# Wearable robot with two extra arms

**Who and why**
- Installation contractors' development crews. One fitter often needs a third and fourth hand: one to hold a part, one to drill.
- A full-body industrial exoskeleton: two powered extra arms on a frame that follows the wearer's back and legs.
- Built to order, 2 a year.

**Wearer**
- 1.75 to 1.95 m tall. At 1.75 m, hip, knee and ankle lie 935, 520 and 100 mm above the floor.
- Hip height adjustable 20 mm each way against the harness.
- Free movement: hip 50° forward and 15° back, knee 100°, leg 20° outward.

**Work**
- At waist to chest height, up to 650 mm straight ahead of the body's centre or 1,300 mm out to either side.
- One arm places parts up to 2 kg. The other carries the crew's 1.5 kg cordless drill (58 mm barrel, 50 mm front collar), presses with 15 N and withstands 40 N m.
- A quarter turn at the shoulder within 2 s.
- Tool face to ISO 9409-1-63-4-M6.

**Control and safety**
- One hand steers each arm with up to 50 N; letting go stops that arm.
- Wearer and attendant can each stop both arms (ISO 13850).
- Arms hold still without power, and can then be lowered.

**Site**
- Dry hall, drilling dust.
- Cabinet provided: 48 V, 2,700 W for motion, plus 24 V.
- An overhead gantry is available and may carry up to 75 kg. Its jaws take a 90 mm square section, up to 800 mm long. Its height is adjustable, 1,850 mm to the section's underside for a 1.75 m wearer.

**Cost and maker**
- €60,000 in parts and labour, nothing for moulds or patterns.
- A small machine shop with two fitters. Its filament printer takes parts up to 200 mm.

---

## Who carries the weight?

The gantry may take 75 kg, or 736 N. If the legs carried that in a crouch, with the thighs 50° forward, each knee would stand 415 × sin 50° = 318 mm ahead of the hip. The two knees would share 736 × 0.318 = 234 N m, so each needs a drive as large as a shoulder's. The gantry therefore carries the machine and the legs stay passive.

| Choice | Alternative | Why it loses |
|---|---|---|
| Hung frame, passive legs | Powered legs | 117 N m at each knee; more drives against the cost aim |
| Shoulders behind the back | Shoulders beside the head | Drives and looms crowd the wearer's head and own arms |
| Shoulder swing, elbow and wrist swing on parallel axes, upright while the arm is level | Level elbow axis | Elbow drive holds up forearm, wrist and tool all day |
| Six axes an arm | Five | Enough for a drill, but a gripped part also needs its roll set |
| Sintered nylon covers | Filament prints | Shoulder and elbow covers are 248 mm high; the printer takes 200 |

Two 4 mm wire ropes run from eye bolts 650 mm apart down to the uprights. They lean 18°, so at the 75 kg limit, shared evenly, each pulls 368 / cos 18° = 387 N.

## Reach against torque

The shoulder pitch axis lies 412 mm behind the body's centre. Upper arm (295 mm), forearm (495), wrist to flange (126) and tool (256) add up to 1,172 mm. That leaves 760 mm ahead of the body's centre, in line with the shoulder.

With the arm level and forward, about 14.7 kg moves, centred some 0.67 m out: 14.7 × 9.81 × 0.67 = 97 N m, an estimate. The large drive gives 1.24 N m × 160 × 65% = 129 N m, rated at 128. The small one is rated at 31 N m, which suits only the wrist, where the load is about 14 N m. Two drive sizes, six of each, cover all twelve axes.

At 75°/s a quarter turn takes 1.2 s, plus 0.4 s of ramps. The motor power follows: 128 N m × 1.31 rad/s / 0.65 = 258 W, so a 270 W motor.

The shoulder pitch bearing has the hardest task. With the arm out sideways it is tilted by an estimated 126 N m, and speeding up adds 28. The all-steel gear unit allows 156 N m, so only this axis gets it; it weighs 400 g more than the light unit.

Each motor has a power-off brake. The large one holds 2 N m × 160 = 320 N m at the joint, before losses.

## Keeping the shoulders square

Each pitch drive sits on a 12 mm base plate that holds its axis 206 mm behind the upright's centre. With both arms out sideways, the slots would have to take the tilting moment. Two 6 mm brace plates, 120 mm apart, tie the base plates into a box instead. Their bars carry up to 126 / 0.12 = 1.05 kN.

Arm links are 40 × 40 slot profile. Where the large drives hold them, they are drawn against a tall cheek, so the torque passes through faces in contact and not through the slot's play.

## Legs that follow and adjust

- **Hip and knee:** an 82 mm drum holds two 6005 bearings, their rings 22 mm apart from face to like face. An aluminium sector, mounted on an acetal one, meets the swinging bar's edges and ends the swing.
- **Length:** size 15 profile rails with a clamp beside the carriage adjust without steps. Pinned tubes would adjust by the hole. The hips lock by lever, thigh and shank by a socket screw.
- **Side step:** the hinge pin lies about 66 mm outboard of the leg's weight. A lifted 5.9 kg leg would swing outward with 5.9 × 9.81 × 0.066 = 3.8 N m, so the pin's nut squeezes the hinge to 4.5 N m of friction.
- **Ankle:** a rod end on a cross pin gives pitch, roll and toe-out. Its preloaded liner has 1 N m of friction, against 0.6 N m from the hanging foot.

## Steering, stopping and wiring

A handle at each hip stands on a 200 N force sensor and has a three-position enabling switch. Let go or clenched, it removes that arm's torque and the brakes close. One stop button sits behind the wearer's right hip, one on the back box for the attendant. Two release buttons on the box open one arm's brakes each. In a power cut the cabinet has no 24 V for them, so a 24 V battery of 2 Ah hangs under the pelvis bar. An arm draws up to 4 A, which it can feed for 2 / 4 = 0.5 h.

Three 28 mm conduits bring power and signals to the box. From there 10 mm looms run from driver to driver, looped outside each joint, and through a duct along the forearm.

## Making two a year

With no moulds or patterns allowed, every shape comes from stock, plate or a printer.

| Pieces | Material | Process | What it asks of the shape |
|---|---|---|---|
| Beam, uprights, pelvis bar, arm links | 6063-T6 | Sawn slot profile | Straight cuts; joints at slots or tapped ends |
| Leg bars, side, back and brace plates | 6061-T6 | Laser cut | Flat, constant thickness |
| Arm joint plates and brackets | 6061-T6 | Milled, anodised | Two main set-ups; edge holes in a jig |
| Drums, axles, hubs, motor housings | 6061-T6 | Turned | Round, worked from both ends |
| Rotor shafts | Stainless 303 | Turned | Round, with flats and, on the large ones, a keyway milled; this steel leaves the encoder magnet's field alone |
| Covers, cuffs, foot beds, power box | PA12 | Powder printed | 2 to 3 mm walls |
| Drill clamps and mount | PETG | Filament printed | Clamp beads run round the barrel |
| Soles | Rubber | Laser cut | One 4 mm sheet |

Gears, motors, brakes, drivers, battery, rails, harness, gripper and sensors are bought.

## Assembly and service

Frame, battery and harness come first, then the legs, each built on the bench. The frame is hung from the beam and the power box fitted. Each arm grows from the shoulder outward; its drive motors are bench-built units. Brace plates and tether come last. Covers part along a seam, so a driver or encoder can be reached with the arm in place. At the shoulder pitch drives, the brace plates come off first.

## Check against the brief

| Target | Verdict |
|---|---|
| 75 kg hung | Budget 36 (arms) + 8 (legs) + 7 (frame) + 1 (battery) + 3 (tools) + 5 (beam, ropes) = 60 kg. The detailed pieces point to about 69 kg, before stiff hangers and a 2 kg part, which have 6 kg between them. To be weighed |
| Wearer 1.75–1.95 m | Met for the legs: thigh and shank need 48 mm more, have 116. Harness fit to be tested |
| Hip height ±20 mm | Met: 38 up, 26 down |
| Leg movement | Met: hip 60° and 20°, knee 120°, outward 25° |
| Reach | Sideways met: 1,557 mm, arm level; a point 1,300 mm out beside the wearer at his chest strap, 248 mm above the shoulder axis, is 1,034 mm from the shoulder. Straight ahead to be tested: the arm's 1,172 mm covers the 1,140 or so from the shoulder to a point 650 mm ahead of the body's centre, but it passes close to the wearer's side |
| 2 kg part; drill with 15 N push | To be tested: on estimated masses 97 + 15 × 1.17 = 115 of 128 N m at full reach, but the arms may weigh more. Above 110 / 97 = 1.13 times the load, the pitch drive needs a stronger motor |
| 40 N m from the drill | Roll drive: 70 N m peak but 31 rated, so short stalls only. The controller therefore closes the roll brake before it starts the drill: 1 N m × 100 = 100 N m. Drilling up or down also loads the wrist swing drive, rated the same, so the controller opens the drill's relay once that drive has held over 31 N m for 0.5 s. The clamps' liners, 57.4 and 49.4 mm inside, squeeze the drill's 58 mm barrel and 50 mm collar; cut-off and clamp grip to be tested |
| Quarter turn in 2 s | To be tested: 1.6 s on estimated masses; heavier arms need a longer ramp |
| Tool face | Met: bolt circle, 80 mm outside diameter, 40 mm pilot and 6 mm dowel. A 78 mm flange would fit the cover more easily but miss the standard by 2 mm, so the cover is 84 mm inside and leaves 2 mm of air all round |
| Steering at 50 N, release stops | Force range met: 200 N. At the handle's end, 113 mm from the sensor, 50 N also bends it with 5.7 N m, so its torque range has to be asked for; stopping to be tested |
| Two stops, holding, lowering | Provided. On the cabinet's 24 V alone, lowering would fail in a power cut, so the battery on the frame backs it up. Lowering to be tested, and the stops to ISO 13850 |
| 48 V, 2,700 W | To be tested: the motors' ratings add up to 6 × 270 + 6 × 150 = 2,520 W, before losses and peaks. Below 2,520 / 2,700 = 93% efficiency all twelve at once would overload the supply, so the controller must cap their sum |
| Gantry | Met in size: 90 mm section, 690 mm long. Missed on tipping: the ropes leave up to 134 N m to the wearer, and whether the jaws can bear it is still to be asked |
| Drilling dust | Gears are sealed, but the large covers have vents and each wrist pitch cover has a window. These openings need filter mats; dust and heat then to be tested |
| €60,000, no moulds | Not costed; quotes must be in before release. Passive legs, two drive sizes, stock profile and printed covers serve it |

**Weak spots I accept, save where a change is named**
- The shoulder pitch bearing reaches 154 of 156 N m while speeding up. Heavier arms would need a slower ramp, and from 156 / 126 = 1.24 times the load a larger gear, since they then reach the limit standing still. Their weight settles it before release.
- The wearer steadies the hung frame. A 2 kg part at full forward reach alone tips it with 2 × 9.81 × 0.966 = 19 N m, one whole loaded arm with 14.7 × 9.81 × (0.67 − 0.206) = 67 N m, both arms with 134 N m. Stiff hangers must take the ropes' place and lead this into the gantry's jaws, whose limit is still to be asked for; he can then lean less.
- The wearer lifts about 6 kg of leg at each step.
- The legs shorten by only 8 mm at thigh and shank, so nobody under about 1.72 m fits.
- Safe distance is missed: the arms can reach the wearer, and only the controller keeps them out of his zone. A separate safety controller, with a sensor of its own on every joint, must check each joint's angle and speed and cut the torque before an arm gets there. Its stopping distance has to be tested and may cost reach straight ahead.

**Still missing from the model that follows**
- Hold up its release: hangers, safety controller and its joint sensors, power cap, filter mats.

design.py (build123d, millimetres) builds the pieces and their assembly, and ends with product, the parts list, where each made piece names the folder of its shop programs. Its other words: bodies: what moves as one, the first standing still; joins: how the copies of a body hold; joints: a tree, each at 0 in the pose drawn; stops: copies that meet at the end of a range; loops: pins that close a linkage; couples: gears, screws, belts and cables; followers: pushed along until they touch; cables: drawn only; order: each copy with the way it comes from, and how far; show: about six seconds of the product at work; stands: false if it is held, hung or bolted down; mounted: what a wall, door or bench holds; yearly: how many are made in a year; spec: the ratings, loads, sizes and flows of such a product; drives: what moves each axis; tools: tool points with their payload. Part 1 of 5:

FILE: design.py
"""Wearable robot for installation work: two six-axis extra arms on a passive leg exoskeleton, hung from a beam."""

import math
from contextlib import contextmanager
from functools import cache
from types import SimpleNamespace as Sizes

from build123d import *


# ---- Fasteners and fits; screws in tapped metal go in with medium threadlocker
PITCH = {2.5: 0.45, 3: 0.5, 4: 0.7, 5: 0.8, 6: 1, 8: 1.25, 10: 1.5}
TAP_DRILL = {2.5: 2.05, 3: 2.5, 4: 3.3, 5: 4.2, 6: 5, 8: 6.8, 10: 8.5}
CLEAR = {2.5: 2.9, 3: 3.4, 4: 4.5, 5: 5.5, 6: 6.6, 8: 9, 10: 11}
CAP_HEAD = {2.5: 4.5, 3: 5.5, 4: 7, 5: 8.5, 6: 10, 8: 13}  # ISO 4762
BUTTON_HEAD = {3: 5.7, 4: 7.6, 5: 9.5, 6: 10.5, 8: 14, 10: 17.5}  # ISO 7380
LOCK_NUT = {4: (7, 3.2, 5), 5: (8, 4.7, 6.2), 6: (10, 5.2, 7)}  # ISO 10511: across flats, height of the hexagon and in all
PLAIN_NUT, THIN_NUT = (4, 7, 3.2), (8, 13, 4)  # ISO 4032 and ISO 4035: thread, across flats, height
WASHER = {4: (4.3, 9, 0.8), 5: (5.3, 10, 1), 6: (6.4, 12, 1.6), 8: (8.4, 16, 1.6), 10: (10.5, 20, 2)}  # ISO 7089
WASHER_T = {m: sizes[2] for m, sizes in WASHER.items()}
BEARINGS = {"6903": (17, 30, 7, 21.2), "6900": (10, 22, 6, 13.8), "6005": (25, 47, 12, 32)}  # bore, outside, width, inner ring
LEAD_IN, PILOT_PLAY, CUT_PLAY, GLUE_GAP = 0.5, 0.05, 0.3, 0.06  # cut play: on laser-cut, extruded and printed faces
BEARING_GRIP, SEAT_GRIP, SEAT_PLAY = 0.01, 0.01, 0.02  # k5 journals, K7 seats, G7 where a ring slides
E_CLIPS = {10: (20, 1.2), 6: (12, 0.7)}  # DIN 6799, by the groove: outside, thickness
PIN_D, PIN_L, PIN_SEAT, PIN_SLIP, PIN_DEPTH = 4, 12, 3.98, 4.02, 6  # dowels between the plates of an arm

# ---- Slot profiles: 40 x 40 with 8 slots, 90 x 90 with 10 slots
PROFILE, SLOT_LIP, SLOT_NUT_PITCH, SLOT_NUT_L = 40, 4.3, 40, 60
TONGUE_W, TONGUE_H, CHEEK_HALF, CHEEK_H = 7.9, 3.5, 29, 12
FENCE_H, BUTT_HALF = 30, 7  # a link is drawn against a tall cheek, which carries the drive's torque without play, and its end butts on a lug
BEAM, BEAM_L, BEAM_Z, BEAM_LIP, BEAM_EYE_X = 90, 690, 1850, 6, 325

# ---- Back frame
BACK_Y, BACK_T = 181, 5
FRAME_Y = BACK_Y + BACK_T + PROFILE / 2
PELVIS_Z, PELVIS_HALF, UPRIGHT_L = 910, 255, 510
UPRIGHT_Z = PELVIS_Z + PROFILE / 2
BACK_NUT_ZS, BACK_ARM, BACK_WAIST = (985, 1385), 33, 108
STAY_X, STAY_ZS, STAY_W, STAY_T, STAY_END, PAD_SKIN = 95, (1065, 1380), 20, 5, 15, 3
PAD_SCREWS = [(s * STAY_X, z) for s in (-1, 1) for z in STAY_ZS]
BOX_W, BOX_H, BOX_D, BOX_Z, BOX_WALL, LID_T = 200, 116, 90, 998, 3, 2
BOARD_T, BOARD_LIFT = 1.6, BOX_WALL + 9
POWER = Sizes(w=80, h=40, x=44, y=-31, plug_x=24, holes=[(x, y) for x in (-35, 35) for y in (-15, 15)])  # one board for each arm
CONTROL = Sizes(w=170, h=56, y=21, row=20, holes=[(x, y) for x in (-80, 80) for y in (-23, 23)],
                plugs=Sizes(arm=20, enable=42.5, stop=25, sensor=45, battery=56.5, supply=68))
BOARD_HOLES = [(s * POWER.x + x, POWER.y + y) for s in (-1, 1) for x, y in POWER.holes] + [(x, CONTROL.y + y) for x, y in CONTROL.holes]
BOARD_POSTS = [(x, CONTROL.y + y) for x in (-48, -16, 16, 48) for y in (-14, 14)]
RELEASE_X, RELEASE_D = 60, 16
LID_HOLES = [(x * (BOX_W / 2 - 7), y * (BOX_H / 2 - 7)) for x in (-1, 1) for y in (-1, 1)]
CONDUIT_XS, CONDUIT_D, GLAND_XS, STANDOFF_L = (-50, 0, 50), 28, (-45, 45), 8
CONDUIT_HEIGHT, GLAND_HEIGHT, LEAD_HEIGHT = 62, 34, 70
LEAD_YS = {"sensor": 0, "enable": -24, "single": 24}  # the single lead is the battery's on the left, the stop station's on the right

# ---- Slides of hips, thighs and shanks: size 15 profile rails and narrow carriages, ISO 12090-1
RAIL_W, RAIL_H, RAIL_PITCH, RAIL_END, RAIL_SEAT, RAIL_PLAY = 15, 12.5, 60, 10, 7.2, 0.05
SLIDE_W, SLIDE_H, SLIDE_LIFT, CARRIAGE_L, CARRIAGE_BODY, CARRIAGE_PITCH = 34, 24, 3, 56, 38, 26
LOCK_L, LOCK_SCREW_Z, END_BLOCK_T, END_BLOCK_H = 20, 10, 10, 15
CARRIAGE_SCREWS = [(x * CARRIAGE_PITCH / 2, y * CARRIAGE_PITCH / 2) for x in (-1, 1) for y in (-1, 1)]
LOCK_SCREWS, END_BLOCK_SCREWS = [(0, -5), (0, 5)], [(0, -11), (0, 11)]
HIP_SLIDE = Sizes(kind="Hip", top=1020, length=140, carriage=954, lock=916)  # heights of the rail's top, the carriage and the rail clamp
THIGH_SLIDE = Sizes(kind="Leg", top=782, length=200, carriage=726, lock=764)
SHANK_SLIDE = Sizes(kind="Leg", top=374, length=THIGH_SLIDE.length, carriage=318, lock=356)
LEVER = Sizes(stud=20, hub_d=13, hub=25, reach=45, rise=20, lift=25, turn=90)

# ---- Legs
HIP_Z, KNEE_Z, ANKLE_Z = 935, 520, 100
HIP_X, BAR_T, JOINT_GAP = 249, 6, 8
LOWER_THIGH_X = HIP_X - SLIDE_H - BAR_T
KNEE_X = LOWER_THIGH_X - JOINT_GAP - BAR_T
LOWER_SHANK_X = KNEE_X - SLIDE_H - BAR_T
THIGH_W, BAR_W, LOWER_SHANK_W, BAR_HEAD_R, BAR_END, BAR_SLOT = 60, 50, 40, 40, 11, 20
DRUM_D, DRUM_L, DRUM_PCD, DRUM_PILOT, DRUM_CAP_T, HIP_RING_T = 82, 38, 71, 58, 6, 5
DRUM_Z = 2 * BAR_T + JOINT_GAP
AXLE_PCD, AXLE_PILOT, AXLE_FLANGE_D, AXLE_FLANGE_T = 60, 26, 70, 7
LEG_BEARING, LEG_BEARING_ZS = "6005", (15, 37)  # 22 apart, they bear 130 N m of side load
STOP_R, STOP_SCREW_R, STOP_T, STOP_CAP_T = 56, 49, 8, 6
HIP_SWING, KNEE_SWING, ANKLE_SWING = (-60, 20), (0, 120), (-20, 30)  # positive swings the lower link backward
SIDE_SWING = (-10, 25)  # positive swings the leg outward
SIDE_X = HIP_X + DRUM_Z + DRUM_L + HIP_RING_T
POST_W, POST_WEB, POST_CHEEK, POST_SEAT = 52, 8, 16, 3.4
CROSS_PIN = Sizes(d=8, length=50, thread=6, thread_l=11, head_d=13, head=5.5, seat=8.05)  # ISO 7379, in the hip forks and the ankles
KNUCKLE_R, KNUCKLE_Z, FORK_HALF, FORK_WINDOW = 9, 898, 24, 13  # the hinge for stepping sideways lies behind the side plate
KNUCKLE_X = PELVIS_HALF + POST_WEB + SLIDE_H + BAR_T + KNUCKLE_R
BUSH = Sizes(d=10, length=10, flange_d=15, flange=1, grip=0.04, end_play=0.2)
KNUCKLE_HALF = SLIDE_W / 2 + BUSH.flange
THRUST = Sizes(d=12, length=8, seat=12.05)  # slides in one cheek of the fork: the cross pin's nut, at 3 N m, squeezes the knuckle to 4.5 N m of friction
FORK_SCREWS = [(x, y) for x in (-18.5, 18.5) for y in (-18, 18)]
HANDLE_Y, HANDLE_Z, MOUNT_T, MOUNT_L, SENSOR_D, SENSOR_L = -94, 925, 14, 44, 76, 16
HANDLE_FLANGE_D, HANDLE_FLANGE_T, HANDLE_PCD, HANDLE_D, HANDLE_L, GRIP_D, GRIP_BORE = 88, 5, 66, 20, 108, 29, 19.3
STEM_BORE, STEM_THREAD, SENSOR_SCREW, ANGLE_Y, ANGLE_SCREW = 15, 20, 20, 48, 14
MOUNT_SCREWS = [(x, y) for x in (-10, 10) for y in (-14, 14)]
ENABLE = Sizes(z0=21, z1=97, half=6, ear=13, base=18, paddle=21, lead=35, screws=[(0, 26), (0, 92)])  # under the grip
STATION = Sizes(x=-170, half=20, high=32, flange=4, screws=[(-26, 0), (26, 0)])  # the wearer's stop button, behind his right hip
BATTERY = Sizes(half=105, wide=17, high=48, flange=4, screws=[(-111, 0), (111, 0)])  # under the pelvis bar, for lowering the arms in a power cut
CLEVIS = Sizes(half=18, bridge=44, bridge_t=12, cheek=7, eye_r=14, screws=(-10, 10))
ROD_END = Sizes(ball_d=15.9, ball_w=12, head_d=24, head_w=9, reach=42, thread=25, tilt=13)  # ISO 12240-4, series K, M8
SLEEVE_BORE, SLEEVE_D, SLEEVE_LS = 8.1, 10, (5, 20)
ANKLE_X = LOWER_SHANK_X + BAR_T + SLEEVE_LS[0] + ROD_END.ball_w / 2
FOOT_OFFSET, FOOT_T, PAD_T, BED_T, RIM_T, RIM_EAR, RIM_SCREW_Z = 88, 4, 4, 2, 3, 6, 10
FOOT_POST = Sizes(x=74, half=8, t=22, top=72, screws=(-6, 6))
TOE_OUT = {"left": -5, "right": 12}  # each foot is set to its wearer's stance at the lock nut of its rod end
BALL_HALF, HEEL_HALF = 64, 56
SOLE = [(-216, 46, 54), (-158, BALL_HALF, 70), (-94, BALL_HALF, 80), (-50, HEEL_HALF, 120), (80, HEEL_HALF, 44)]  # y, half width, radius
RIM = [(-220, 7), (-180, 8, 40), (-150, 20, 12), (-100, 20, 30), (-70, 15, 60), (-36, 20, 30), (30, 20, 60), (84, 28)]  # y, height
STRAPS = {"Toe strap": (-126, BALL_HALF, 38, 52, 0), "Instep strap": (-17, HEEL_HALF, 25, 100, -52), "Heel strap": (17, HEEL_HALF, 25, 48, 48)}  # y, half span, width, rise, lean
WEBBING_T = 1.6
THIGH_CUFF = Sizes(r=86, x=110, z=695, h=90, bar_x=LOWER_THIGH_X, ends=(-110, 206), row=30, straps=(-23, 23))  # angles count from the bar toward the back
CALF_CUFF = Sizes(r=66, x=100, z=305, h=72, bar_x=LOWER_SHANK_X, ends=(-110, 192), row=34, straps=(0,))
CUFF_WALL, CUFF_SEAT, CUFF_RIB, CUFF_SCREWS, ROW_ZS, TAB_T = 3, 5.5, 4.5, (-20, 20), (-14, 0, 14), 3
STRAP_W, LINER_T, LINER_LIP, LINER_OVERLAP = 25, 5, 5, 3


# ---- Arm drives: z runs from the gear's flange toward the motor, the driver lies toward -x
SEAL_W, O_RING, O_RING_SEAT, NOTCH_W = 4, 1.5, (2, 1.2), 10


def drive(**given):
    d = Sizes(**given)
    d.bore, d.race, d.width, d.inner = BEARINGS[d.bearing]
    d.front_seat, d.rear_seat = d.race - SEAT_GRIP, d.race + SEAT_PLAY
    d.floor = d.flange + d.spigot + 1
    d.front = d.floor + SEAL_W + 1
    d.stator_z = d.front + d.width + 2
    d.top = d.stator_z + d.stator_l + 5
    d.rear = d.top - 3
    d.brake_z = d.top + d.shield
    d.board_z = d.brake_z + d.brake_l + STANDOFF_L
    d.shaft_end = d.board_z - 3.5
    d.hub_z, d.clip_z = d.brake_z + 1, d.brake_z + d.brake_l + 0.2
    d.rotor_z = d.stator_z + (d.stator_l - d.rotor_l) / 2
    d.lead_z = d.stator_z + d.stator_l - 5
    d.gear_bolts = circle(d.pcd, d.bolts, 180 / d.bolts)
    d.out_bolts = circle(d.out_pcd, d.out_count)
    d.shield_bolts = circle(d.housing_d - 5, 4, 45)
    d.brake_bolts = circle(d.brake_d + 8, 3)
    d.driver_bolts = [(d.driver_x - d.driver_l / 2 + 6, s * (d.driver_w / 2 + 4)) for s in (-1, 1)]
    return d


def circle(d, count, start=0):
    return [polar(d / 2, start + 360 * k / count) for k in range(count)]


def polar(r, angle):
    return r * math.cos(math.radians(angle)), r * math.sin(math.radians(angle))


# Gear faces are those of the CSG-25-2UH and CSG-17-2UH strain wave units. Rated torque is the motor's through the gear at 65%,
# below the gear's limit for average torque (140 and 51 N m); peak is the gear's repeated peak, which is there for speeding up.
# The shoulder pitch gear is the all-steel unit, whose bearing may be tilted by 156 N m: the outstretched arm asks 126, and the controller's
# ramp of 0.4 s adds 28; a braked stop stays under its static rating of 470. The other gears are the light units.
LARGE = drive(name="Large", size=25, nose_d=86, nose=26, out=29, out_d=64, flange_d=107, flange=10, spigot_d=67, spigot=6, pcd=96, bolt=5, bolts=10,
              out_count=8, out_pcd=42, out_bolt=8, out_thread=12, cup_d=61, bearing="6903", wave_d=14, key=5, tip_d=12, clip=10, seal_d=26, core_d=2.8, seat_d=22, stator_d=69, stator_bore=40, stator_l=38, rotor_l=26,
              housing_d=79, rim=6, shield=8, brake_d=52, brake_l=24, driver_x=-78, driver_l=52, driver_w=44, driver_h=30, gear_screw=25,
              spring=Sizes(room=2, strip=0.5, turns=3, sold_as="three nested turns of 0.5 strip, 3.2 free, 260 N at 2"),
              ratio=160, rated=128, peak=229, speed=75, motor="1.24 N m 270 W", amps=15, holding="11 W, 2 N m", grams=(620, 330, 150, 270, 90, 210, 120))
SMALL = drive(name="Small", size=17, nose_d=63, nose=19, out=22, out_d=44, flange_d=79, flange=8, spigot_d=48, spigot=6, pcd=71, bolt=4, bolts=8,
              out_count=6, out_pcd=27, out_bolt=5, out_thread=11, cup_d=43, bearing="6900", wave_d=8, key=0, tip_d=8, clip=6, seal_d=19, core_d=2.4, seat_d=14, stator_d=50, stator_bore=28, stator_l=26, rotor_l=16,
              housing_d=60, rim=5, shield=6, brake_d=38, brake_l=18, driver_x=-58, driver_l=40, driver_w=34, driver_h=25, gear_screw=22,
              spring=Sizes(room=1, strip=0.3, turns=1, sold_as="2 free"),
              ratio=100, rated=31, peak=70, speed=120, motor="0.5 N m 150 W", amps=10, holding="10 W, 1 N m", grams=(270, 130, 60, 100, 35, 95, 60))
FLAT, TIP_PLAY, RECESS, PLATE_T, SPOT_FACE = 0.8, 0.04, 1.5, 12, 3
MAGNET_D, MAGNET_SEAT, SHIELD_SCREW, SHIELD_RIB, SHIELD_FLOOR = 4, 2, 2.5, 9, 3
WAVE_Z, SHAFT_START, SHAFT_SCREW, SHAFT_THREAD, SHAFT_WASHER_T = 3, 4, 4, 9.5, 3
KEY_Z, KEY_L, KEY_DEPTH, KEYWAY_OVER = 3.5, 10, 3, 2.3  # DIN 6885, for the 14 H7 bore of the size 25 wave generator
ENCODER_L, ENCODER_BACK, ENCODER_FRONT, ENCODER_HOLES = 38, -14, 34, [(0, -14.5), (0, 14.5)]

# ---- Arm links; both arms are built of the same pieces, the right one turned half round
SHOULDER_X, SHOULDER_Y, SHOULDER_Z = 385, 412, 1176
UPPER_ARM, FOREARM = 295, 495
DRIVE_LIFT, RING_R, RING_H, TAIL_L, TAIL_HALF, TAIL_RISE, BLOCK_T = 24, 58, 16, 133, 52, 8, 28
PRONG_X, PRONG_Y = -119, 44
PRONG_SCREWS, PRONG_PINS = [(PRONG_X + x, s * PRONG_Y) for x in (-7, 7) for s in (-1, 1)], [(PRONG_X, s * PRONG_Y) for s in (-1, 1)]
BRACE_HALF, BRACE_T, BRACE_XS, BRACE_RIM, BRACE_STRUT, BRACE_WEB = 60, 6, (-148, -52, -14), 9, 8, 6
PITCH_X = SHOULDER_X - TAIL_L + RECESS - LARGE.out
UPRIGHT_X = PITCH_X - PROFILE / 2
HUB_D, HUB_BORE, HUB_FLANGE_D, HUB_PCD, HUB_END, HUB_WALL = 70, 58, 88, 79, -76, 6.5
ROOT_R, ROOT_T, ROOT_FLOOR, ROOT_NUT_X, ROOT_END, LINK_START = 52, 14, 3, 90, 128, 47
LINK_Z = HUB_END + 2
RISER_T, RISER_WEB, RISER_NUT_X, RISER_END, UPPER_ARM_END = -PLATE_T - LINK_Z - PROFILE, 9, -104, 70, 74
READ_HEAD_SCREWS, READ_HEAD_LEAD = [(-58, -10), (-58, 10)], (31, -19)
WRIST_HALF, WRIST_TAPER, WRIST_TAIL, WRIST_NUT_X, FOREARM_END = 43, 29, 47.5, -88, 46
UPPER_ARM_L, FOREARM_L = UPPER_ARM - LINK_START - UPPER_ARM_END, FOREARM - LINK_START - FOREARM_END
WRIST_OFFSET, ROLL_OFFSET, EDGE_SCREW_YS, EDGE_PIN_YS = 42, 66, (-26, 0, 26), (-13, 13)
FOREARM_STOP = (PIN_D / 2 - FOREARM_END, 9)
WRIST_DROP = SMALL.out - RECESS + PLATE_T + WRIST_TAIL
TOOL_FACE, TOOL_D, TOOL_PILOT, TOOL_T = -60, 80, 40, 10  # ISO 9409-1-63-4-M6
TOOL_BOLTS, DOWEL_Y = circle(63, 4, 45), 63 / 2
DOWEL_D, DOWEL_L, DOWEL_OUT, DOWEL_SEAT = 6, 12, 5, 5.98

WALL, LOOM_D = 2, 10
HOOD = Sizes(top=168, back=-138, half=54, chin=-66, bottom=-80)
SWING_COVER = Sizes(top=165, front=38, back=-160, half=45, nose_half=31, bottom=-16, ring_r=57, ring_top=9, step_r=49, step_top=44, pad=3)
PITCH_COVER = Sizes(end=143, up=50, down=-148, half=45, bottom=-16, notch=28, box=46, crease=96, eaves=(36, 135))
DUCT = Sizes(x0=ROOT_END + 2, x1=FOREARM + SWING_COVER.back - 0.5, high=26, floor=4, screws=[(160, 0), (300, 0)], loom=(12, 10))  # along a forearm, from the elbow
ROLL_COVER = Sizes(end=116, up=62, down=-104, half=45, bottom=-16, nose=-53, nose_r=44, box=48)
VENT_W, VENT_PITCH = 3, 7
PITCH_WINDOW = [(-7, 34, 8), (-5, -21, 5), (-14, -40, 4), (-66, -40, 6), (-67, 4, 8), (-56, 26, 10), (-28, 46, 5)]  # x, and across the cover's corner
PITCH_LID = Sizes(x=PITCH_COVER.up - 3, t=2, z0=81, screws=[(s * y, z) for y, z in ((30, 89), (18, 120)) for s in (-1, 1)])
TOOL_MODULE = Sizes(x0=-30, x1=10, z0=76, z1=104, t=9)
MARKER_HOLE, MARKER_SCREWS = 3.2, [(-13, 65), (-5, 73), (-13, 89), (-5, 97)]

# ---- Tools: z runs out of the tool flange
GRIP_PIVOTS, FINGER_L, FINGER_PAD, BREAKER_W, FINGER_OPEN = ((24, 122), (10.5, 140)), 80, 10.5, 36, 70
FINGER_ANGLE = math.degrees(math.asin(BREAKER_W / 2 / FINGER_L))
TILT_Z, GRIP_POINT = 28, 256
REAR_CLAMP, FRONT_CLAMP = Sizes(z=70, r=29), Sizes(z=186, r=25)
CLAMP_W, CLAMP_WALL, CLAMP_EAR, CLAMP_SLIT = 20, 8, 8, 1
CLAMP_LINER_T, CLAMP_SQUEEZE, CLAMP_LINER_WRAP = 2, 0.3, 170
SPINE_Y, SPINE_W, SPINE_T, SPINE_START, SPINE_END, SADDLE_TOP, DRILL_MOUNT_Z = 42, 20, 5, 10, 222, 54, 22
KEEL_END, KEEL_HOLE = REAR_CLAMP.z + CLAMP_W / 2, 3.2
CHUCK_Z, DRILL_TIP, TRIGGER_Z = 200, 256, 150
RELAY = Sizes(half=22, z0=33, z1=59, t=20, screws=[(40, 0), (52, 0)])  # under the keel bar

POSE = {"left": (26.5, 36, 80, 25, 21, -30), "right": (44, 24.5, 81.5, 68, 45, -40)}
LIMITS = ((-45, 90), (-30, 100), (0, 120), (-60, 120), (-90, 90), (-170, 170))
AXES = ("shoulder pitch", "shoulder swing", "elbow", "wrist swing", "wrist pitch", "tool roll")

CUT, CENTRE = Mode.SUBTRACT, [(0, 0)]
ABOUT_X, ABOUT_Y = Plane.YZ, Plane.ZX  # sketch planes: (y, z) along x, and (z, x) along y


# ======== Features
def eased(profile, c=LEAD_IN):
    """A turned section (r, z), drawn anticlockwise, with a lead-in on each square outside corner."""
    out = []
    for a, b, n in zip(profile[-1:] + profile, profile, profile[1:] + profile[:1]):
        u, v = Vector(*b) - Vector(*a), Vector(*n) - Vector(*b)
        if b[0] > 0 and u.cross(v).Z > 0 and abs(u.dot(v)) < 1e-6 and min(u.length, v.length) > 1.9 * c:
            k = c if min(u.length, v.length) > 2.5 * c else 0.6 * c
            out += [tuple(Vector(*b) - u.normalized() * k)[:2], tuple(Vector(*b) + v.normalized() * k)[:2]]
        else:
            out.append(b)
    return out


def outline(points):
    """A polygon; a third number rounds that corner."""
    with BuildSketch() as sketch:
        with BuildLine():
            Polyline(*[p[:2] for p in points], close=True)
        make_face()
        for p in points:
            if len(p) > 2 and p[2] > 0:
                fillet(sketch.vertices().sort_by_distance(p[:2])[0], p[2])
    return sketch.sketch


def both_sides(points):
    """Completes half an outline by its mirror image about the first axis."""
    return points + [(p[0], -p[1], *p[2:]) for p in reversed(points) if p[1]]


def keyhole(r, tail, blend=0):
    """A round head about the origin with a tail."""
    arm = outline(tail)
    with BuildSketch() as sketch:
        Circle(r)
        add(arm)
        if blend:
            fillet([v for v in sketch.vertices() if abs(math.hypot(v.X, v.Y) - r) < 1e-4 and abs(v.Y) > 1], blend)
    return sketch.sketch


def slab(sketch, z0, z1, plane=Plane.XY, mode=Mode.ADD):
    return extrude(plane.offset(z0) * sketch, z1 - z0, dir=plane.z_dir, mode=mode)


def block(u0, u1, v0, v1, z0, z1, r=0, plane=Plane.XY, mode=Mode.ADD):
    return slab(outline([(u0, v0, r), (u1, v0, r), (u1, v1, r), (u0, v1, r)]), z0, z1, plane, mode)


def spun(profile, plane=Plane.XY, mode=Mode.ADD):
    return revolve(plane * (Plane.XZ * outline(profile)), Axis(plane.origin, plane.z_dir), mode=mode)


def rods(points, d, z0, z1, plane=Plane.XY, mode=Mode.ADD):
    with Locations(*[plane * Pos(u, v, (z0 + z1) / 2) for u, v in points]):
        Cylinder(d / 2, abs(z1 - z0), mode=mode)


def holes(points, d, z0, z1, plane=Plane.XY):
    rods(points, d, z0, z1, plane, CUT)


def tapped(points, m, face, depth, plane=Plane.XY):
    """Blind threads from a face, drilled two pitches deeper."""
    holes(points, m, face, face + depth, plane)
    holes(points, TAP_DRILL[m], face, face + depth + math.copysign(2 * PITCH[m], depth), plane)


def seat(d, face, depth, plane=Plane.XY):
    """A bore from a face, with its lead-in."""
    lead = math.copysign(LEAD_IN, depth)
    spun([(0, face), (d / 2 + LEAD_IN, face), (d / 2, face + lead), (d / 2, face + depth), (0, face + depth)], plane, CUT)


def ring(inside, outside, z0, z1, c=0.3):
    return eased([(inside / 2, z0), (outside / 2, z0), (outside / 2, z1), (inside / 2, z1)], c)


def revolved(profile):
    with BuildPart() as part:
        spun(profile)
    return part.part


def hexagon(flats):
    with BuildSketch() as sketch:
        RegularPolygon(flats / 2, 6, major_radius=False)
    return sketch.sketch


def arc_band(r0, r1, a0, a1):
    with BuildSketch() as sketch:
        with BuildLine():
            for r in (r0, r1):
                CenterArc((0, 0), r, a0, a1 - a0)
            for a in (a0, a1):
                Line(polar(r0, a), polar(r1, a))
        make_face()
    return sketch.sketch


def band_frames(stations):
    """A plane at each station (point, across, width) of a strap: x across it, y out of its face, z along it."""
    points = [Vector(*s[0]) for s in stations]
    frames = []
    for k, (point, station) in enumerate(zip(points, stations)):
        along = sum(((b - a).normalized() for a, b in zip(points[max(k - 1, 0):k + 1], points[max(k - 1, 0) + 1:k + 2])), Vector()).normalized()
        across = Vector(*station[1])
        frames.append(Plane(point, (across - along * across.dot(along)).normalized(), along))
    return frames


def band(stations, thick, lift=0, width=None):
    """Webbing or padding lofted through its stations."""
    sections = []
    for frame, station in zip(band_frames(stations), stations):
        half, r = (width or station[2]) / 2, 0.45 * thick * (thick > 3)
        sections.append(frame * outline([(-half, lift, r), (half, lift, r), (half, lift + thick, r), (-half, lift + thick, r)]))
    return loft(sections)


def mirrored(piece, plane):
    with BuildPart() as part:
        mirror(piece, about=plane)
    return part.part


# ======== Standard parts
@cache
def make_cap_screw(m, length):
    with BuildPart() as part:
        r, head = m / 2, CAP_HEAD[m] / 2
        spun([(0, -length), (r - 0.4, -length), (r, 0.4 - length), (r, 0), (head, 0), (head, 0.9 * m), (head - 0.1 * m, m), (0, m)])
        slab(hexagon(0.8 * m), 0.45 * m, m, mode=CUT)
    return part.part


@cache
def make_button_screw(m, length):
    with BuildPart() as part:
        r, head = m / 2, BUTTON_HEAD[m] / 2
        spun([(0, -length), (r - 0.4, -length), (r, 0.4 - length), (r, 0), (head, 0), (head, 0.08 * m), (0.8 * head, 0.35 * m), (0.45 * head, 0.55 * m), (0, 0.55 * m)])
        slab(hexagon(0.6 * m), 0.15 * m, m, mode=CUT)
    return part.part


@cache
def make_tapping_screw(length):
    with BuildPart() as part:
        spun([(0, -length), (0.3, -length), (1.45, 2.3 - length), (1.45, 0), (2.75, 0), (2.75, 1.4), (1.8, 2.4), (0, 2.4)])
        for u, v in ((1.4, 0.3), (0.3, 1.4)):
            block(-u, u, -v, v, 1.1, 2.4, mode=CUT)
    return part.part


@cache
def make_lock_nut(m):
    flats, high, top = LOCK_NUT[m]
    with BuildPart() as part:
        slab(hexagon(flats), 0, high)
        spun([(0, high), (0.47 * flats, high), (0.4 * flats, top), (0, top)])
        holes(CENTRE, m, 0, top)
    return part.part


def make_plain_nut(m, flats, high):
    with BuildPart() as part:
        slab(hexagon(flats), 0, high)
        holes(CENTRE, m, 0, high)
    return part.part


def make_e_clip(groove):
    outside, thick = E_CLIPS[groove]
    with BuildPart() as part:
        rods(CENTRE, outside, 0, thick)
        holes(CENTRE, groove, 0, thick)
        block(0, outside, -0.43 * groove, 0.43 * groove, 0, thick, mode=CUT)
    return part.part


def make_o_ring(bore):
    with BuildPart() as part:
        Torus((bore + O_RING) / 2, O_RING / 2)
    return part.part


@cache
def make_bearing_ring(kind, outer):
    bore, race, width, inner = BEARINGS[kind]
    return revolved(ring(inner + 0.1, race, 0, width) if outer else ring(bore, inner, 0, width))


def make_washer(bore, outside, thick):
    return revolved(ring(bore, outside, 0, thick, 0.1))


def make_standoff():
    with BuildPart() as part:
        slab(hexagon(5), 0, STANDOFF_L)
        rods([(0, 0)], 3, -6, 0)
        holes([(0, 0)], 3, 1.5, STANDOFF_L)
    return part.part


def slot_nut(half, thick, length, m, spots):
    with BuildPart() as part:
        slab(outline([(half, 0), (half, -1.5), (half - 2.5, -thick), (2.5 - half, -thick), (-half, -1.5), (-half, 0)]), -length / 2, length / 2, ABOUT_X)
        holes(spots, m, -thick, 0)
    return part.part


SLOT_NUT_HOLES = [(-SLOT_NUT_PITCH / 2, 0), (SLOT_NUT_PITCH / 2, 0)]


def make_slot_nut():
    """A sprung ball keeps it where it is put in an upright slot."""
    with BuildPart() as part:
        add(slot_nut(7.5, 6.5, SLOT_NUT_L, 8, SLOT_NUT_HOLES))
        spun([(0, -7.9), (1, -7.7), (2, -6.5), (0, -6.5)])
    return part.part


def make_small_slot_nut():
    return slot_nut(7.5, 6.5, 16, 4, CENTRE)


def make_beam_nut():
    return slot_nut(9.3, 7, 24, 10, [(0, 0)])


EYES = {8: Sizes(collar=20, r=14, wire=4, z=18, shank=13), 10: Sizes(collar=25, r=17.5, wire=5, z=22.5, shank=17)}  # DIN 580


@cache
def make_eye_bolt(m):
    e = EYES[m]
    with BuildPart() as part:
        spun([(0, -e.shank), (m / 2, -e.shank), (m / 2, 0), (e.collar / 2, 0), (e.collar / 2, 3), (e.collar / 4 + 1, 7), (0, 7)])
        with Locations(Pos(0, 0, e.z + 0.5) * Rot(90, 0, 0) * Rot(0, 0, 90)):
            Torus(e.r, e.wire)
    return part.part


# ======== Beam, ropes and back frame
def slotted(size, centres, slot):
    """The outline of a square slot profile; slot is half a T-slot as (across, depth)."""
    side = [(size / 2, -size / 2, 3)]
    for c in centres:
        side += [(size / 2 - d, c - w) for w, d in slot] + [(size / 2 - d, c + w) for w, d in reversed(slot)]
    turned = lambda p, k: (*tuple(Vector(*p[:2]).rotate(Axis.Z, 90 * k))[:2], *p[2:])
    return [turned(p, k) for k in range(4) for p in side]


PROFILE_SECTION = slotted(PROFILE, [0], [(4.1, 0), (4.1, SLOT_LIP), (10.2, SLOT_LIP), (10.2, 8.4), (6.4, 12.2)])
PROFILE_VOIDS = [[(x + u, y + v) for u, v in ((-3.2, -3.2), (3.2, -3.2), (3.2, 3.2), (-3.2, 3.2))] for x in (-15, 15) for y in (-15, 15)]
PROFILE_CORE, CORE_THREAD = TAP_DRILL[8], 20
BEAM_SECTION = slotted(BEAM, [-BEAM / 4, BEAM / 4], [(6, 0), (5, 1), (5, BEAM_LIP), (9.8, BEAM_LIP), (9.8, 10), (4.5, 16)])
BEAM_VOIDS = ([[(x + u, y + v) for u, v in ((-3.6, -3.6), (3.6, -3.6), (3.6, 3.6), (-3.6, 3.6))] for x in (-38.8, 38.8) for y in (-38.8, 38.8)]
              + [[tuple(Vector(*p).rotate(Axis.Z, 90 * k))[:2] for k in range(4) for p in ((42.4, -9.6), (42.4, 9.6), (33, 9.6), (25, 14.4), (14.4, 14.4), (14.4, 25), (9.6, 33))]])
BEAM_CORES, BEAM_CORE = [(x, y) for x in (-22, 22) for y in (-22, 22)], TAP_DRILL[10]


def profile_bar(length, tapped_ends=()):
    with BuildPart() as part:
        slab(outline(PROFILE_SECTION), 0, length, ABOUT_X)
        for void in PROFILE_VOIDS:
            slab(outline(void), 0, length, ABOUT_X, CUT)
        holes([(0, 0)], PROFILE_CORE, 0, length, ABOUT_X)
        for end in tapped_ends:
            holes([(0, 0)], 8, end, end + (-CORE_THREAD if end else CORE_THREAD), ABOUT_X)
    return part.part


def make_beam():
    with BuildPart() as part:
        slab(outline(BEAM_SECTION), 0, BEAM_L, ABOUT_X)
        for void in BEAM_VOIDS:
            slab(outline(void), 0, BEAM_L, ABOUT_X, CUT)
        holes(BEAM_CORES, BEAM_CORE, 0, BEAM_L, ABOUT_X)
    return part.part


def make_upright():
    return profile_bar(UPRIGHT_L, [0, UPRIGHT_L])


UPRIGHT_SCREWS = [(PELVIS_HALF + s * UPRIGHT_X, 0) for s in (-1, 1)]


def make_pelvis_bar():
    with BuildPart() as part:
        add(profile_bar(2 * PELVIS_HALF, [0, 2 * PELVIS_HALF]))
        holes(UPRIGHT_SCREWS, CLEAR[8], -PROFILE, PROFILE)
    return part.part


ROPE_D, CLIP_DROPS = 4, (36, 60, 86, 155, 252, 335)
TOP_EYE = Vector(BEAM_EYE_X, FRAME_Y, BEAM_Z - WASHER_T[10] - EYES[10].z - 0.5)
LOW_EYE = Vector(UPRIGHT_X, FRAME_Y, UPRIGHT_Z + UPRIGHT_L + EYES[8].z + 0.5)
ROPE_L = (TOP_EYE - LOW_EYE).length - EYES[10].r - EYES[8].r
STRAND = ROPE_D / 2 + 0.05


def make_rope():
    """One wire rope, turned back through the eye at each end; z runs down it from the upper eye."""
    top, low, neck = EYES[10].wire + STRAND, EYES[8].wire + STRAND, 26
    with BuildPart() as part:
        with BuildLine(Plane.YZ) as path:
            Line((STRAND, CLIP_DROPS[3] + 14), (STRAND, neck))
            Spline((STRAND, neck), (top, 0), tangents=((0, -1), (0, -1)))
            ThreePointArc((top, 0), (0, -top), (-top, 0))
            Spline((-top, 0), (-STRAND, neck), tangents=((0, 1), (0, 1)))
            Line((-STRAND, neck), (-STRAND, ROPE_L - 16))
            Spline((-STRAND, ROPE_L - 16), (-low, ROPE_L), tangents=((0, 1), (0, 1)))
            ThreePointArc((-low, ROPE_L), (0, ROPE_L + low), (low, ROPE_L))
            Spline((low, ROPE_L), (STRAND, ROPE_L - 16), tangents=((0, -1), (0, -1)))
            Line((STRAND, ROPE_L - 16), (STRAND, CLIP_DROPS[4] - 14))
        with BuildSketch(Plane((0, STRAND, CLIP_DROPS[3] + 14), z_dir=(0, 0, -1))):
            Circle(ROPE_D / 2)
        sweep(path=path.wire())
    return part.part


def make_rope_clip():
    with BuildPart() as part:
        block(-11, 11, -8, -1, -4.5, 4.5, 2)
        block(-6.5, 6.5, -2, 8, -2, 2, 4)
        for x in (-6, 6):
            slab(Pos(0, x) * hexagon(7), -11.2, -8, ABOUT_Y)
        rods([(0, -6), (0, 6)], 4, -15, -11, ABOUT_Y)
        block(-ROPE_D / 2, ROPE_D / 2, -STRAND - ROPE_D / 2, STRAND + ROPE_D / 2, -5, 5, 1.9, mode=CUT)
    return part.part


BACK_SCREWS = [(s * UPRIGHT_X, z + d) for s in (-1, 1) for z in BACK_NUT_ZS for d, _ in SLOT_NUT_HOLES]
RELEASE_BUTTONS = [(s * RELEASE_X, 0) for s in (-1, 1)]
BOX_SCREWS, BOX_BOSS = [(x, y) for x in (-70, 70) for y in (-30, 30)], 4


def make_back_plate():
    """As narrow as the back pad, with four arms to the uprights."""
    half, (low, high), rail = UPRIGHT_X + 12, BACK_NUT_ZS, BACK_WAIST - 24
    edge = [(half, low - BACK_ARM, 10), (half, low + BACK_ARM, 10), (BACK_WAIST, low + BACK_ARM + 14, 24), (BACK_WAIST, high - BACK_ARM - 14, 24), (half, high - BACK_ARM, 10), (half, high + BACK_ARM, 10)]
    with BuildPart() as part:
        slab(outline(edge + [(-x, y, r) for x, y, r in reversed(edge)]), 0, BACK_T)
        for s in (-1, 1):
            slab(outline([(s * rail, low + 80, 8), (s * rail, high - BACK_ARM, 8), (s * 6, high - BACK_ARM, 8)]), 0, BACK_T, mode=CUT)
            for z in BACK_NUT_ZS:
                block(*sorted((s * (BACK_WAIST + 2), s * (UPRIGHT_X - 18))), z - 17, z + 17, 0, BACK_T, 10, mode=CUT)
        slab(outline([(6 - rail, low + 62, 8), (rail - 6, low + 62, 8), (0, high - 66, 8)]), 0, BACK_T, mode=CUT)
        for z, window in ((low + 6, 56), (high, rail - 6)):
            block(-window, window, z - 18, z + 18, 0, BACK_T, 10, mode=CUT)
        holes(BACK_SCREWS, CLEAR[8], 0, BACK_T)
        holes(PAD_SCREWS, CLEAR[6], 0, BACK_T)
        holes([(x, BOX_Z + y) for x, y in BOX_SCREWS], 5, 0, BACK_T)
    return part.part


def make_power_box():
    """Open toward +z, the machine's back; y is up"""
    w, h = BOX_W / 2, BOX_H / 2
    with BuildPart() as part:
        block(-w, w, -h, h, 0, BOX_D, 7)
        block(BOX_WALL - w, w - BOX_WALL, BOX_WALL - h, h - BOX_WALL, BOX_WALL, BOX_D, 4, mode=CUT)
        rods(LID_HOLES, 10, BOX_WALL, BOX_D)
        holes(LID_HOLES, 2.3, BOX_D - 13, BOX_D)
        rods(BOARD_HOLES, 7, BOX_WALL, BOARD_LIFT)
        rods(BOARD_POSTS, 5, BOX_WALL, BOARD_LIFT)
        holes(BOARD_HOLES, 2.3, BOX_WALL - 1, BOARD_LIFT)
        rods(BOX_SCREWS, 14, BOX_WALL, BOX_BOSS)
        holes(BOX_SCREWS, CLEAR[5], 0, BOX_BOSS)
        holes([(CONDUIT_HEIGHT, x) for x in CONDUIT_XS], 32.5, -h, BOX_WALL - h, ABOUT_Y)
        holes([(GLAND_HEIGHT, x) for x in GLAND_XS], 20.5, h - BOX_WALL, h, ABOUT_Y)
        holes([(y, LEAD_HEIGHT) for y in LEAD_YS.values()], 12.5, -w, w, ABOUT_X)
    return part.part


def make_power_box_lid():
    with BuildPart() as part:
        block(-BOX_W / 2, BOX_W / 2, -BOX_H / 2, BOX_H / 2, 0, LID_T, 7)
        holes(LID_HOLES, CLEAR[3], 0, LID_T)
        holes([(0, 0)], 22.5, 0, LID_T)  # IEC 60947-5-1 hole for the stop button
        holes(RELEASE_BUTTONS, RELEASE_D + CUT_PLAY, 0, LID_T)
    return part.part


def bare_board(b):
    with BuildPart() as part:
        block(-b.w / 2, b.w / 2, -b.h / 2, b.h / 2, 0, BOARD_T)
        holes(b.holes, 3.2, 0, BOARD_T)
    return part.part


def make_power_board():
    return bare_board(POWER)


def make_control_board():
    return bare_board(CONTROL)


def make_gland(thread, bore):
    with BuildPart() as part:
        spun([(bore / 2, -10), (thread / 2, -10), (thread / 2, 0), (thread / 2 + 2, 0), (thread / 2 + 2, 22), (bore / 2 + 1.5, 26), (bore / 2, 26)])
        slab(hexagon(thread + 5), 0, 5)
        holes([(0, 0)], bore, 0, 5)
    return part.part


def make_gland_nut(thread):
    with BuildPart() as part:
        slab(hexagon(thread + 6), 0, 5)
        holes([(0, 0)], thread, 0, 5)
    return part.part


def make_stop_button():
    return revolved([(0, -38), (9, -38), (9, -14), (11, -14), (11, 0), (15, 0), (15, 8), (10, 8), (10, 18), (20, 18), (20, 28, 6), (0, 31)])


def make_release_button():
    """Sunk in its collar, so that a knock doesn't work it."""
    r = RELEASE_D / 2
    return revolved([(0, -24), (r - 1, -24), (r - 1, -10), (r, -10), (r, 0), (r + 2, 0), (r + 2, 6), (r, 6), (r, 4), (0, 4)])


# ======== Harness, in the machine's coordinates, its left side; left and right alike, folds and stitching left off
SHOULDER_PATH = [((62, 140, 1486), (1, 0, 0), 66), ((86, 102, 1522), (1, 0, -0.15), 68), ((106, 42, 1536), (1, 0, -0.3), 72), ((109, -24, 1512), (1, 0.1, -0.25), 70),
                 ((110, -70, 1456), (1, 0.2, 0), 68), ((120, -82, 1400), (1, 0.25, 0), 58), ((134, -76, 1346), (1, 0.35, 0), 44), ((143, -68, 1304), (1, 0.45, 0), 32)]
SIDE_PATH = [(*SHOULDER_PATH[-1][:2], 25), ((160, -52, 1246), (1, 0.9, 0), 25), ((170, -30, 1170), (0.6, 1, 0), 25), ((171, -10, 1088), (0.1, 1, 0), 25)]
LIFTER_PATH = [((62, 166, 1557), (1, 0, 0), 40), ((78, 122, 1555), (1, 0, -0.1), 30), ((96, 80, 1547), (1, 0, -0.2), 25), ((104, 53, 1540), (1, 0.16, -0.3), 25)]
BACK_PANEL = [(985, 148, 30), (1100, 148, 60), (1210, 116, 200), (1430, 126, 300), (1530, 108, 100), (1566, 112, 9)]  # z, half width, radius
PANEL_Y, PANEL_DIP = 161, 1554
WAIST_Z, WAIST_X, WAIST_Y, PAD_THICK, CHEST_Z = 1038, 172, 122, 12, 1424
BACK_PAD_Y, STAY_Y, STAY_SPAN = 134, BACK_Y - PAD_SKIN, STAY_ZS[1] - STAY_ZS[0]


BELT_TAIL_ROOT = (-48, -111, WAIST_Z - 8)


def waist(angles, widths):
    """Stations round the waist, from the front (0) by the left side."""
    return [((WAIST_X * math.sin(math.radians(a)), 6 - WAIST_Y * math.cos(math.radians(a)), WAIST_Z), (0, 0, 1), w) for a, w in zip(angles, widths)]


def make_back_pad():
    """A waisted panel with a cord loop at each top corner."""
    top, corner, _ = BACK_PANEL[-1]
    cushions = [both_sides([(994, 134, 26), (1092, 134, 26), (1124, 60, 40)])]
    for s in (-1, 1):
        cushions += [[(z, s * x, 20) for z, x in corners] for corners in (((1140, 14), (1126, 116), (1290, 106), (1300, 14)), ((1314, 14), (1304, 108), (1470, 112), (1512, 96), (1512, 14)))]
    with BuildPart() as part:
        slab(outline(both_sides(BACK_PANEL + [(PANEL_DIP, 0, 400)])), PANEL_Y, BACK_Y, ABOUT_Y)
        fillet(part.faces().sort_by(Axis.Y)[0].edges(), 8)
        for edge in cushions:
            with BuildPart() as cushion:
                slab(outline(edge), BACK_PAD_Y, PANEL_Y + 4, ABOUT_Y)
                fillet(cushion.faces().sort_by(Axis.Y)[0].edges(), 16)
        for s in (-1, 1):
            loop = Plane(Pos(s * (corner - 5), BACK_Y - 8, top - 6) * Rot(0, s * 45, 0) * Location(ABOUT_Y))
            slab(outline(both_sides([(0, 2.5), (26, 7, 5.5)])), -1.5, 1.5, loop)
            slab(outline(both_sides([(8, 0.8), (23.5, 4, 3)])), -1.5, 1.5, loop, CUT)
        holes([(z, x) for x, z in PAD_SCREWS], CLEAR[6], BACK_Y - 14, BACK_Y, ABOUT_Y)
        for x in (-STAY_X, STAY_X):  # sleeves for the stays, open below
            block(x - STAY_W / 2 - CUT_PLAY, x + STAY_W / 2 + CUT_PLAY, STAY_Y - STAY_T - CUT_PLAY, STAY_Y, PELVIS_Z, STAY_ZS[1] + STAY_END, mode=CUT)
    return part.part


@cache
def make_left_load_lifter():
    """From the top of the back pad to the ladder buckle on the shoulder."""
    with BuildPart() as part:
        band(LIFTER_PATH, WEBBING_T)
        block(-23, 23, -3, 6, -6, 14, 2.5, band_frames(LIFTER_PATH)[0])
    return part.part


def make_right_load_lifter():
    return mirrored(make_left_load_lifter(), Plane.YZ)


def make_stay():
    """Lies in a sleeve of the back pad, and clamps its back panel to the back plate"""
    with BuildPart() as part:
        block(-STAY_W / 2, STAY_W / 2, -STAY_T, 0, -STAY_END, STAY_SPAN + STAY_END)
        holes([(0, 0), (STAY_SPAN, 0)], 6, -STAY_T, 0, ABOUT_Y)
    return part.part


@cache
def make_left_shoulder_pad():
    with BuildPart() as part:
        band(SHOULDER_PATH, PAD_THICK, -PAD_THICK)
    return part.part


@cache
def make_left_shoulder_strap():
    with BuildPart() as part:
        band(SHOULDER_PATH, WEBBING_T, 0, STRAP_W)
        frames = band_frames(SHOULDER_PATH)
        for frame in frames[2::4]:
            block(-17, 17, 1, 6, -11, 11, 2, frame)
            block(-12, 12, 4, 7, -6, 6, plane=frame, mode=CUT)
        for t, mode in ((0, Mode.ADD), (4, CUT)):  # D-ring
            slab(outline([(19 - t, t, 4.5 - t), (19 - t, 24 - t, 17 - t), (t - 19, 24 - t, 17 - t), (t - 19, t, 4.5 - t)]), -4.5, -0.5, Plane(Location(frames[3]) * Rot(65, 0, 0)), mode)
    return part.part


@cache
def make_left_side_strap():
    with BuildPart() as part:
        band(SIDE_PATH, WEBBING_T)
        block(-17, 17, -3, 5, 0, 36, 3, band_frames(SIDE_PATH)[0])
    return part.part


@cache
def make_left_hip_pad():
    with BuildPart() as part:
        band(waist((58, 66, 80, 100, 120, 140, 158), (46, 80, 108, 118, 118, 112, 100)) + [((24, BACK_PAD_Y + 1, WAIST_Z), (0, 0, 1), 96)], PAD_THICK, -PAD_THICK)
    return part.part


def make_waist_belt():
    with BuildPart() as part:
        band(waist(range(-140, 141, 20), [38] * 15), WEBBING_T)
        front = 6 - WAIST_Y
        block(WAIST_Z - 24, WAIST_Z + 24, -30, 30, front - 9, front + 3, 5, ABOUT_Y)
        for s in (-1, 1):
            holes([(WAIST_Z + s * 27, 4)], 22, front - 9, front + 3, ABOUT_Y)
        block(-22, 22, -4, 4, -8, 8, 2, band_frames(waist((15, 35, 55), [38] * 3))[1])
    return part.part


def make_belt_tail():
    with BuildPart() as part:
        band([(BELT_TAIL_ROOT, (1, -0.2, 0), 34), ((-50, -122, 930), (1, 0.9, 0), 34), ((-56, -124, 800), (1, 0.1, 0), 34), ((-54, -118, 675), (1, 0, 0), 34)], WEBBING_T)
    return part.part

def make_chest_strap():
    with BuildPart() as part:
        band([((x, y, CHEST_Z), (0, 0, 1), 22) for x, y in ((-128, -85), (-70, -98), (0, -104), (70, -98), (128, -85))], WEBBING_T)
        band([((x, y, CHEST_Z - drop), (1, 0, 0), 18) for x, y, drop in ((6, -103.5, 0), (-8, -108, 40), (-12, -106, 105))], WEBBING_T)
        block(CHEST_Z - 14, CHEST_Z + 14, 26, 74, -108, -93, 4, ABOUT_Y)
        for s in (-1, 1):
            holes([(CHEST_Z + s * 17, 52)], 14, -110, -92, ABOUT_Y)
            block(-15, 15, -16, 16, -7, 1, 3, Plane(Pos(s * 116, -82, CHEST_Z) * Rot(0, 0, s * 13) * Rot(-9, 0, 0) * Location(ABOUT_Y)))  # slider on the shoulder strap
    return part.part


def make_right_shoulder_pad():
    return mirrored(make_left_shoulder_pad(), Plane.YZ)


def make_right_shoulder_strap():
    return mirrored(make_left_shoulder_strap(), Plane.YZ)


def make_right_side_strap():
    return mirrored(make_left_side_strap(), Plane.YZ)


def make_right_hip_pad():
    return mirrored(make_left_hip_pad(), Plane.YZ)


# ======== Slides; x points down the rail, z away from the face that it is screwed to
def rail_section(play=0):
    half, top = RAIL_W / 2 + play, RAIL_H + play
    flank = [(half, 0), (half, 3.5), (half - 1.7, 5.2), (half - 1.7, 6.1), (half, 7.8), (half, top - 0.4), (half - 0.4, top)]
    return outline(flank + [(-y, z) for y, z in reversed(flank)])


def rail_screws(slide):
    return [(x, 0) for x in range(RAIL_END, slide.length, RAIL_PITCH)]


def end_blocks(slide):
    return -END_BLOCK_T / 2, slide.length + END_BLOCK_T / 2


def end_block_screws(slide):
    return [(x, y) for x in end_blocks(slide) for _, y in END_BLOCK_SCREWS]


def rail_holes(slide, z):
    """For the rail and its end blocks, in a piece whose origin lies at height z."""
    return [(z - slide.top + x, y) for x, y in rail_screws(slide) + end_block_screws(slide)]


def carriage_holes(slide, z):
    return [(z - slide.carriage + x, y) for x, y in CARRIAGE_SCREWS]


def lock_holes(slide, z):
    return [(z - slide.lock + x, y) for x, y in LOCK_SCREWS]


def make_rail(slide):
    with BuildPart() as part:
        slab(rail_section(), 0, slide.length, ABOUT_X)
        holes(rail_screws(slide), CLEAR[4], 0, RAIL_H)
        holes(rail_screws(slide), 7.5, RAIL_SEAT, RAIL_H)
    return part.part


def make_carriage():
    """Its rows of balls are drawn as ribs in the rail's grooves"""
    half = SLIDE_W / 2
    with BuildPart() as part:
        block(-half, half, SLIDE_LIFT, SLIDE_H, -CARRIAGE_BODY / 2, CARRIAGE_BODY / 2, 0.5, ABOUT_X)
        block(0.6 - half, half - 0.6, SLIDE_LIFT, SLIDE_H - 1, -CARRIAGE_L / 2, CARRIAGE_L / 2, 2, ABOUT_X)
        for s in (-1, 1):
            block(*sorted((s * (half - 0.4), s * half)), 8, 15, -CARRIAGE_L, CARRIAGE_L, plane=ABOUT_X, mode=CUT)
        slab(rail_section(RAIL_PLAY), -CARRIAGE_L, CARRIAGE_L, ABOUT_X, CUT)
        holes(CARRIAGE_SCREWS, 4, SLIDE_H - 7, SLIDE_H)
    return part.part


def make_rail_clamp():
    """Straddles the rail next to the carriage: a screw in one cheek squeezes the rail against the other."""
    with BuildPart() as part:
        block(-LOCK_L / 2, LOCK_L / 2, -SLIDE_W / 2, SLIDE_W / 2, SLIDE_LIFT, SLIDE_H, 1)
        block(-LOCK_L, LOCK_L, -RAIL_W / 2 - RAIL_PLAY, RAIL_W / 2 + RAIL_PLAY, 0, RAIL_H + 1, mode=CUT)
        holes([(LOCK_SCREW_Z, 0)], 5, -SLIDE_W, 0, ABOUT_Y)
        holes(LOCK_SCREWS, 4, RAIL_H, SLIDE_H)
    return part.part


def make_end_block():
    with BuildPart() as part:
        block(-END_BLOCK_T / 2, END_BLOCK_T / 2, -SLIDE_W / 2, SLIDE_W / 2, 0, END_BLOCK_H)
        holes(END_BLOCK_SCREWS, CLEAR[4], 0, END_BLOCK_H)
    return part.part


def make_clamp_lever():
    """Its stud points down z from the hub, its handle along x."""
    c, r = LEVER, LEVER.hub_d / 2
    with BuildPart() as part:
        spun([(0, -c.stud), (2, -c.stud), (2.5, 0.5 - c.stud), (2.5, 0), (r - 1.5, 0), (r - 1.5, 4), (r, 4), (r, c.hub, 2), (3, c.hub), (3, c.hub + 3, 1), (0, c.hub + 3)])
        slab(outline(both_sides([(0, 5.5), (c.reach + 2, 4, 3.5)])), -3.5, 3.5, Plane(Pos(0, 0, c.hub - 7) * Rot(0, -c.rise, 0)))
    return part.part


# ======== Legs; in the flat pieces x points down from the joint and y to the back
LEG_BORE, LEG_RACE, LEG_WIDTH, LEG_INNER = BEARINGS[LEG_BEARING]
DRUM_BOLTS, AXLE_BOLTS = circle(DRUM_PCD, 6, 30), circle(AXLE_PCD, 12)


def stop_screws(swing):
    middle = sum(swing) / 2 + 180
    return [polar(STOP_SCREW_R, middle + a) for a in range(-70, 71, 35)]


def bar_slot(x0, x1):
    with BuildSketch() as slot:
        with Locations(((x0 + x1) / 2, 0)):
            SlotOverall(x1 - x0, BAR_SLOT)
    slab(slot.sketch, 0, BAR_T, mode=CUT)


def swinging_bar(width, z, slide):
    """The upper bar of a thigh or shank: it is screwed to the axle, its edges meet the stop, and it carries the rail."""
    top = z - slide.top
    with BuildPart() as part:
        slab(keyhole(BAR_HEAD_R, both_sides([(0, width / 2), (70, width / 2), (top + slide.length + BAR_END, BAR_W / 2, 8)]), 4), 0, BAR_T)
        holes([(0, 0)], AXLE_PILOT, 0, BAR_T)
        holes(AXLE_BOLTS + rail_holes(slide, z), CLEAR[4], 0, BAR_T)
        bar_slot(STOP_R + 14, top - 2 * END_BLOCK_T)
    return part.part


def make_upper_thigh_bar():
    return swinging_bar(THIGH_W, HIP_Z, THIGH_SLIDE)


def make_upper_shank_bar():
    return swinging_bar(BAR_W, KNEE_Z, SHANK_SLIDE)


def carriage_seat(z, slide, c):
    """The holes of a lower bar for its carriage, rail clamp and cuff."""
    holes(carriage_holes(slide, z) + lock_holes(slide, z), CLEAR[4], 0, BAR_T)
    holes([(z - c.z + x, 0) for x in CUFF_SCREWS], 5, 0, BAR_T)


def drum_seat(swing):
    holes([(0, 0)], DRUM_PILOT, 0, BAR_T)
    holes(DRUM_BOLTS, 5, 0, BAR_T)
    holes(stop_screws(swing), CLEAR[5], 0, BAR_T)


def make_lower_thigh_bar():
    with BuildPart() as part:
        slab(keyhole(STOP_R, both_sides([(0, BAR_W / 2), (KNEE_Z - THIGH_SLIDE.lock - BAR_END, BAR_W / 2, 8)]), 20), 0, BAR_T)
        drum_seat(KNEE_SWING)
        carriage_seat(KNEE_Z, THIGH_SLIDE, THIGH_CUFF)
        bar_slot(KNEE_Z - THIGH_CUFF.z + THIGH_CUFF.h / 2, -STOP_R - 14)
    return part.part


def make_hip_disc():
    with BuildPart() as part:
        rods([(0, 0)], 2 * STOP_R, 0, BAR_T)
        drum_seat(HIP_SWING)
    return part.part


CLEVIS_SCREWS = [(-CLEVIS.bridge, y) for y in CLEVIS.screws]


def make_lower_shank_bar():
    """Its lower end is the inner cheek of the ankle's clevis."""
    with BuildPart() as part:
        slab(outline(both_sides([(ANKLE_Z - SHANK_SLIDE.lock - BAR_END, LOWER_SHANK_W / 2, 8), (CLEVIS.eye_r, LOWER_SHANK_W / 2, 12)])), 0, BAR_T)
        carriage_seat(ANKLE_Z, SHANK_SLIDE, CALF_CUFF)
        bar_slot(ANKLE_Z - CALF_CUFF.z + CALF_CUFF.h / 2 + 14, -CLEVIS.bridge - 20)
        holes(CLEVIS_SCREWS, CLEAR[6], 0, BAR_T)
        holes(CENTRE, CROSS_PIN.seat, 0, BAR_T)
    return part.part


def stop_sector(swing, width, thick, hole):
    """Its two ends lie along the bar's edges at the ends of the swing."""
    with BuildPart() as part:
        slab(arc_band(BAR_HEAD_R + 1.5, STOP_R, swing[1], swing[0] + 360), 0, thick)
        for angle in swing:
            block(0, 2 * STOP_R, -width / 2, width / 2, 0, thick, plane=Plane.XY.rotated((0, 0, angle)), mode=CUT)
        holes(stop_screws(swing), hole, 0, thick)
    return part.part


def make_hip_stop():
    return stop_sector(HIP_SWING, THIGH_W, STOP_T, CLEAR[5])


def make_hip_stop_cap():
    return stop_sector(HIP_SWING, THIGH_W, STOP_CAP_T, 5)


def make_knee_stop():
    return stop_sector(KNEE_SWING, BAR_W, STOP_T, CLEAR[5])


def make_knee_stop_cap():
    return stop_sector(KNEE_SWING, BAR_W, STOP_CAP_T, 5)


def drum_profile():
    race, width = LEG_RACE - SEAT_GRIP, LEG_WIDTH
    (first, second), end, pilot = LEG_BEARING_ZS, DRUM_Z + DRUM_L, (DRUM_PILOT - CUT_PLAY) / 2
    return eased([(race / 2, first), (pilot, first), (pilot, DRUM_Z), (DRUM_D / 2, DRUM_Z), (DRUM_D / 2, end), (31, end), (31, second + width),
                  (race / 2, second + width), (race / 2, second), (race / 2 - 2, second), (race / 2 - 2, first + width), (race / 2, first + width)])


def make_leg_drum():
    """Bearing housing of a hip or knee."""
    with BuildPart() as part:
        spun(drum_profile())
        holes(DRUM_BOLTS, CLEAR[5], DRUM_Z, DRUM_Z + DRUM_L)
        holes(circle(DRUM_PCD, 6, -10) + circle(DRUM_PCD, 6, 10), 7.5, DRUM_Z, DRUM_Z + DRUM_L)  # lightening holes
    return part.part


RINGS_END = LEG_BEARING_ZS[1] + LEG_WIDTH
AXLE_END, AXLE_BORE, AXLE_BORE_L = RINGS_END - 0.5, 16, 28  # it ends short, so that the screw clamps the inner rings and their spacer
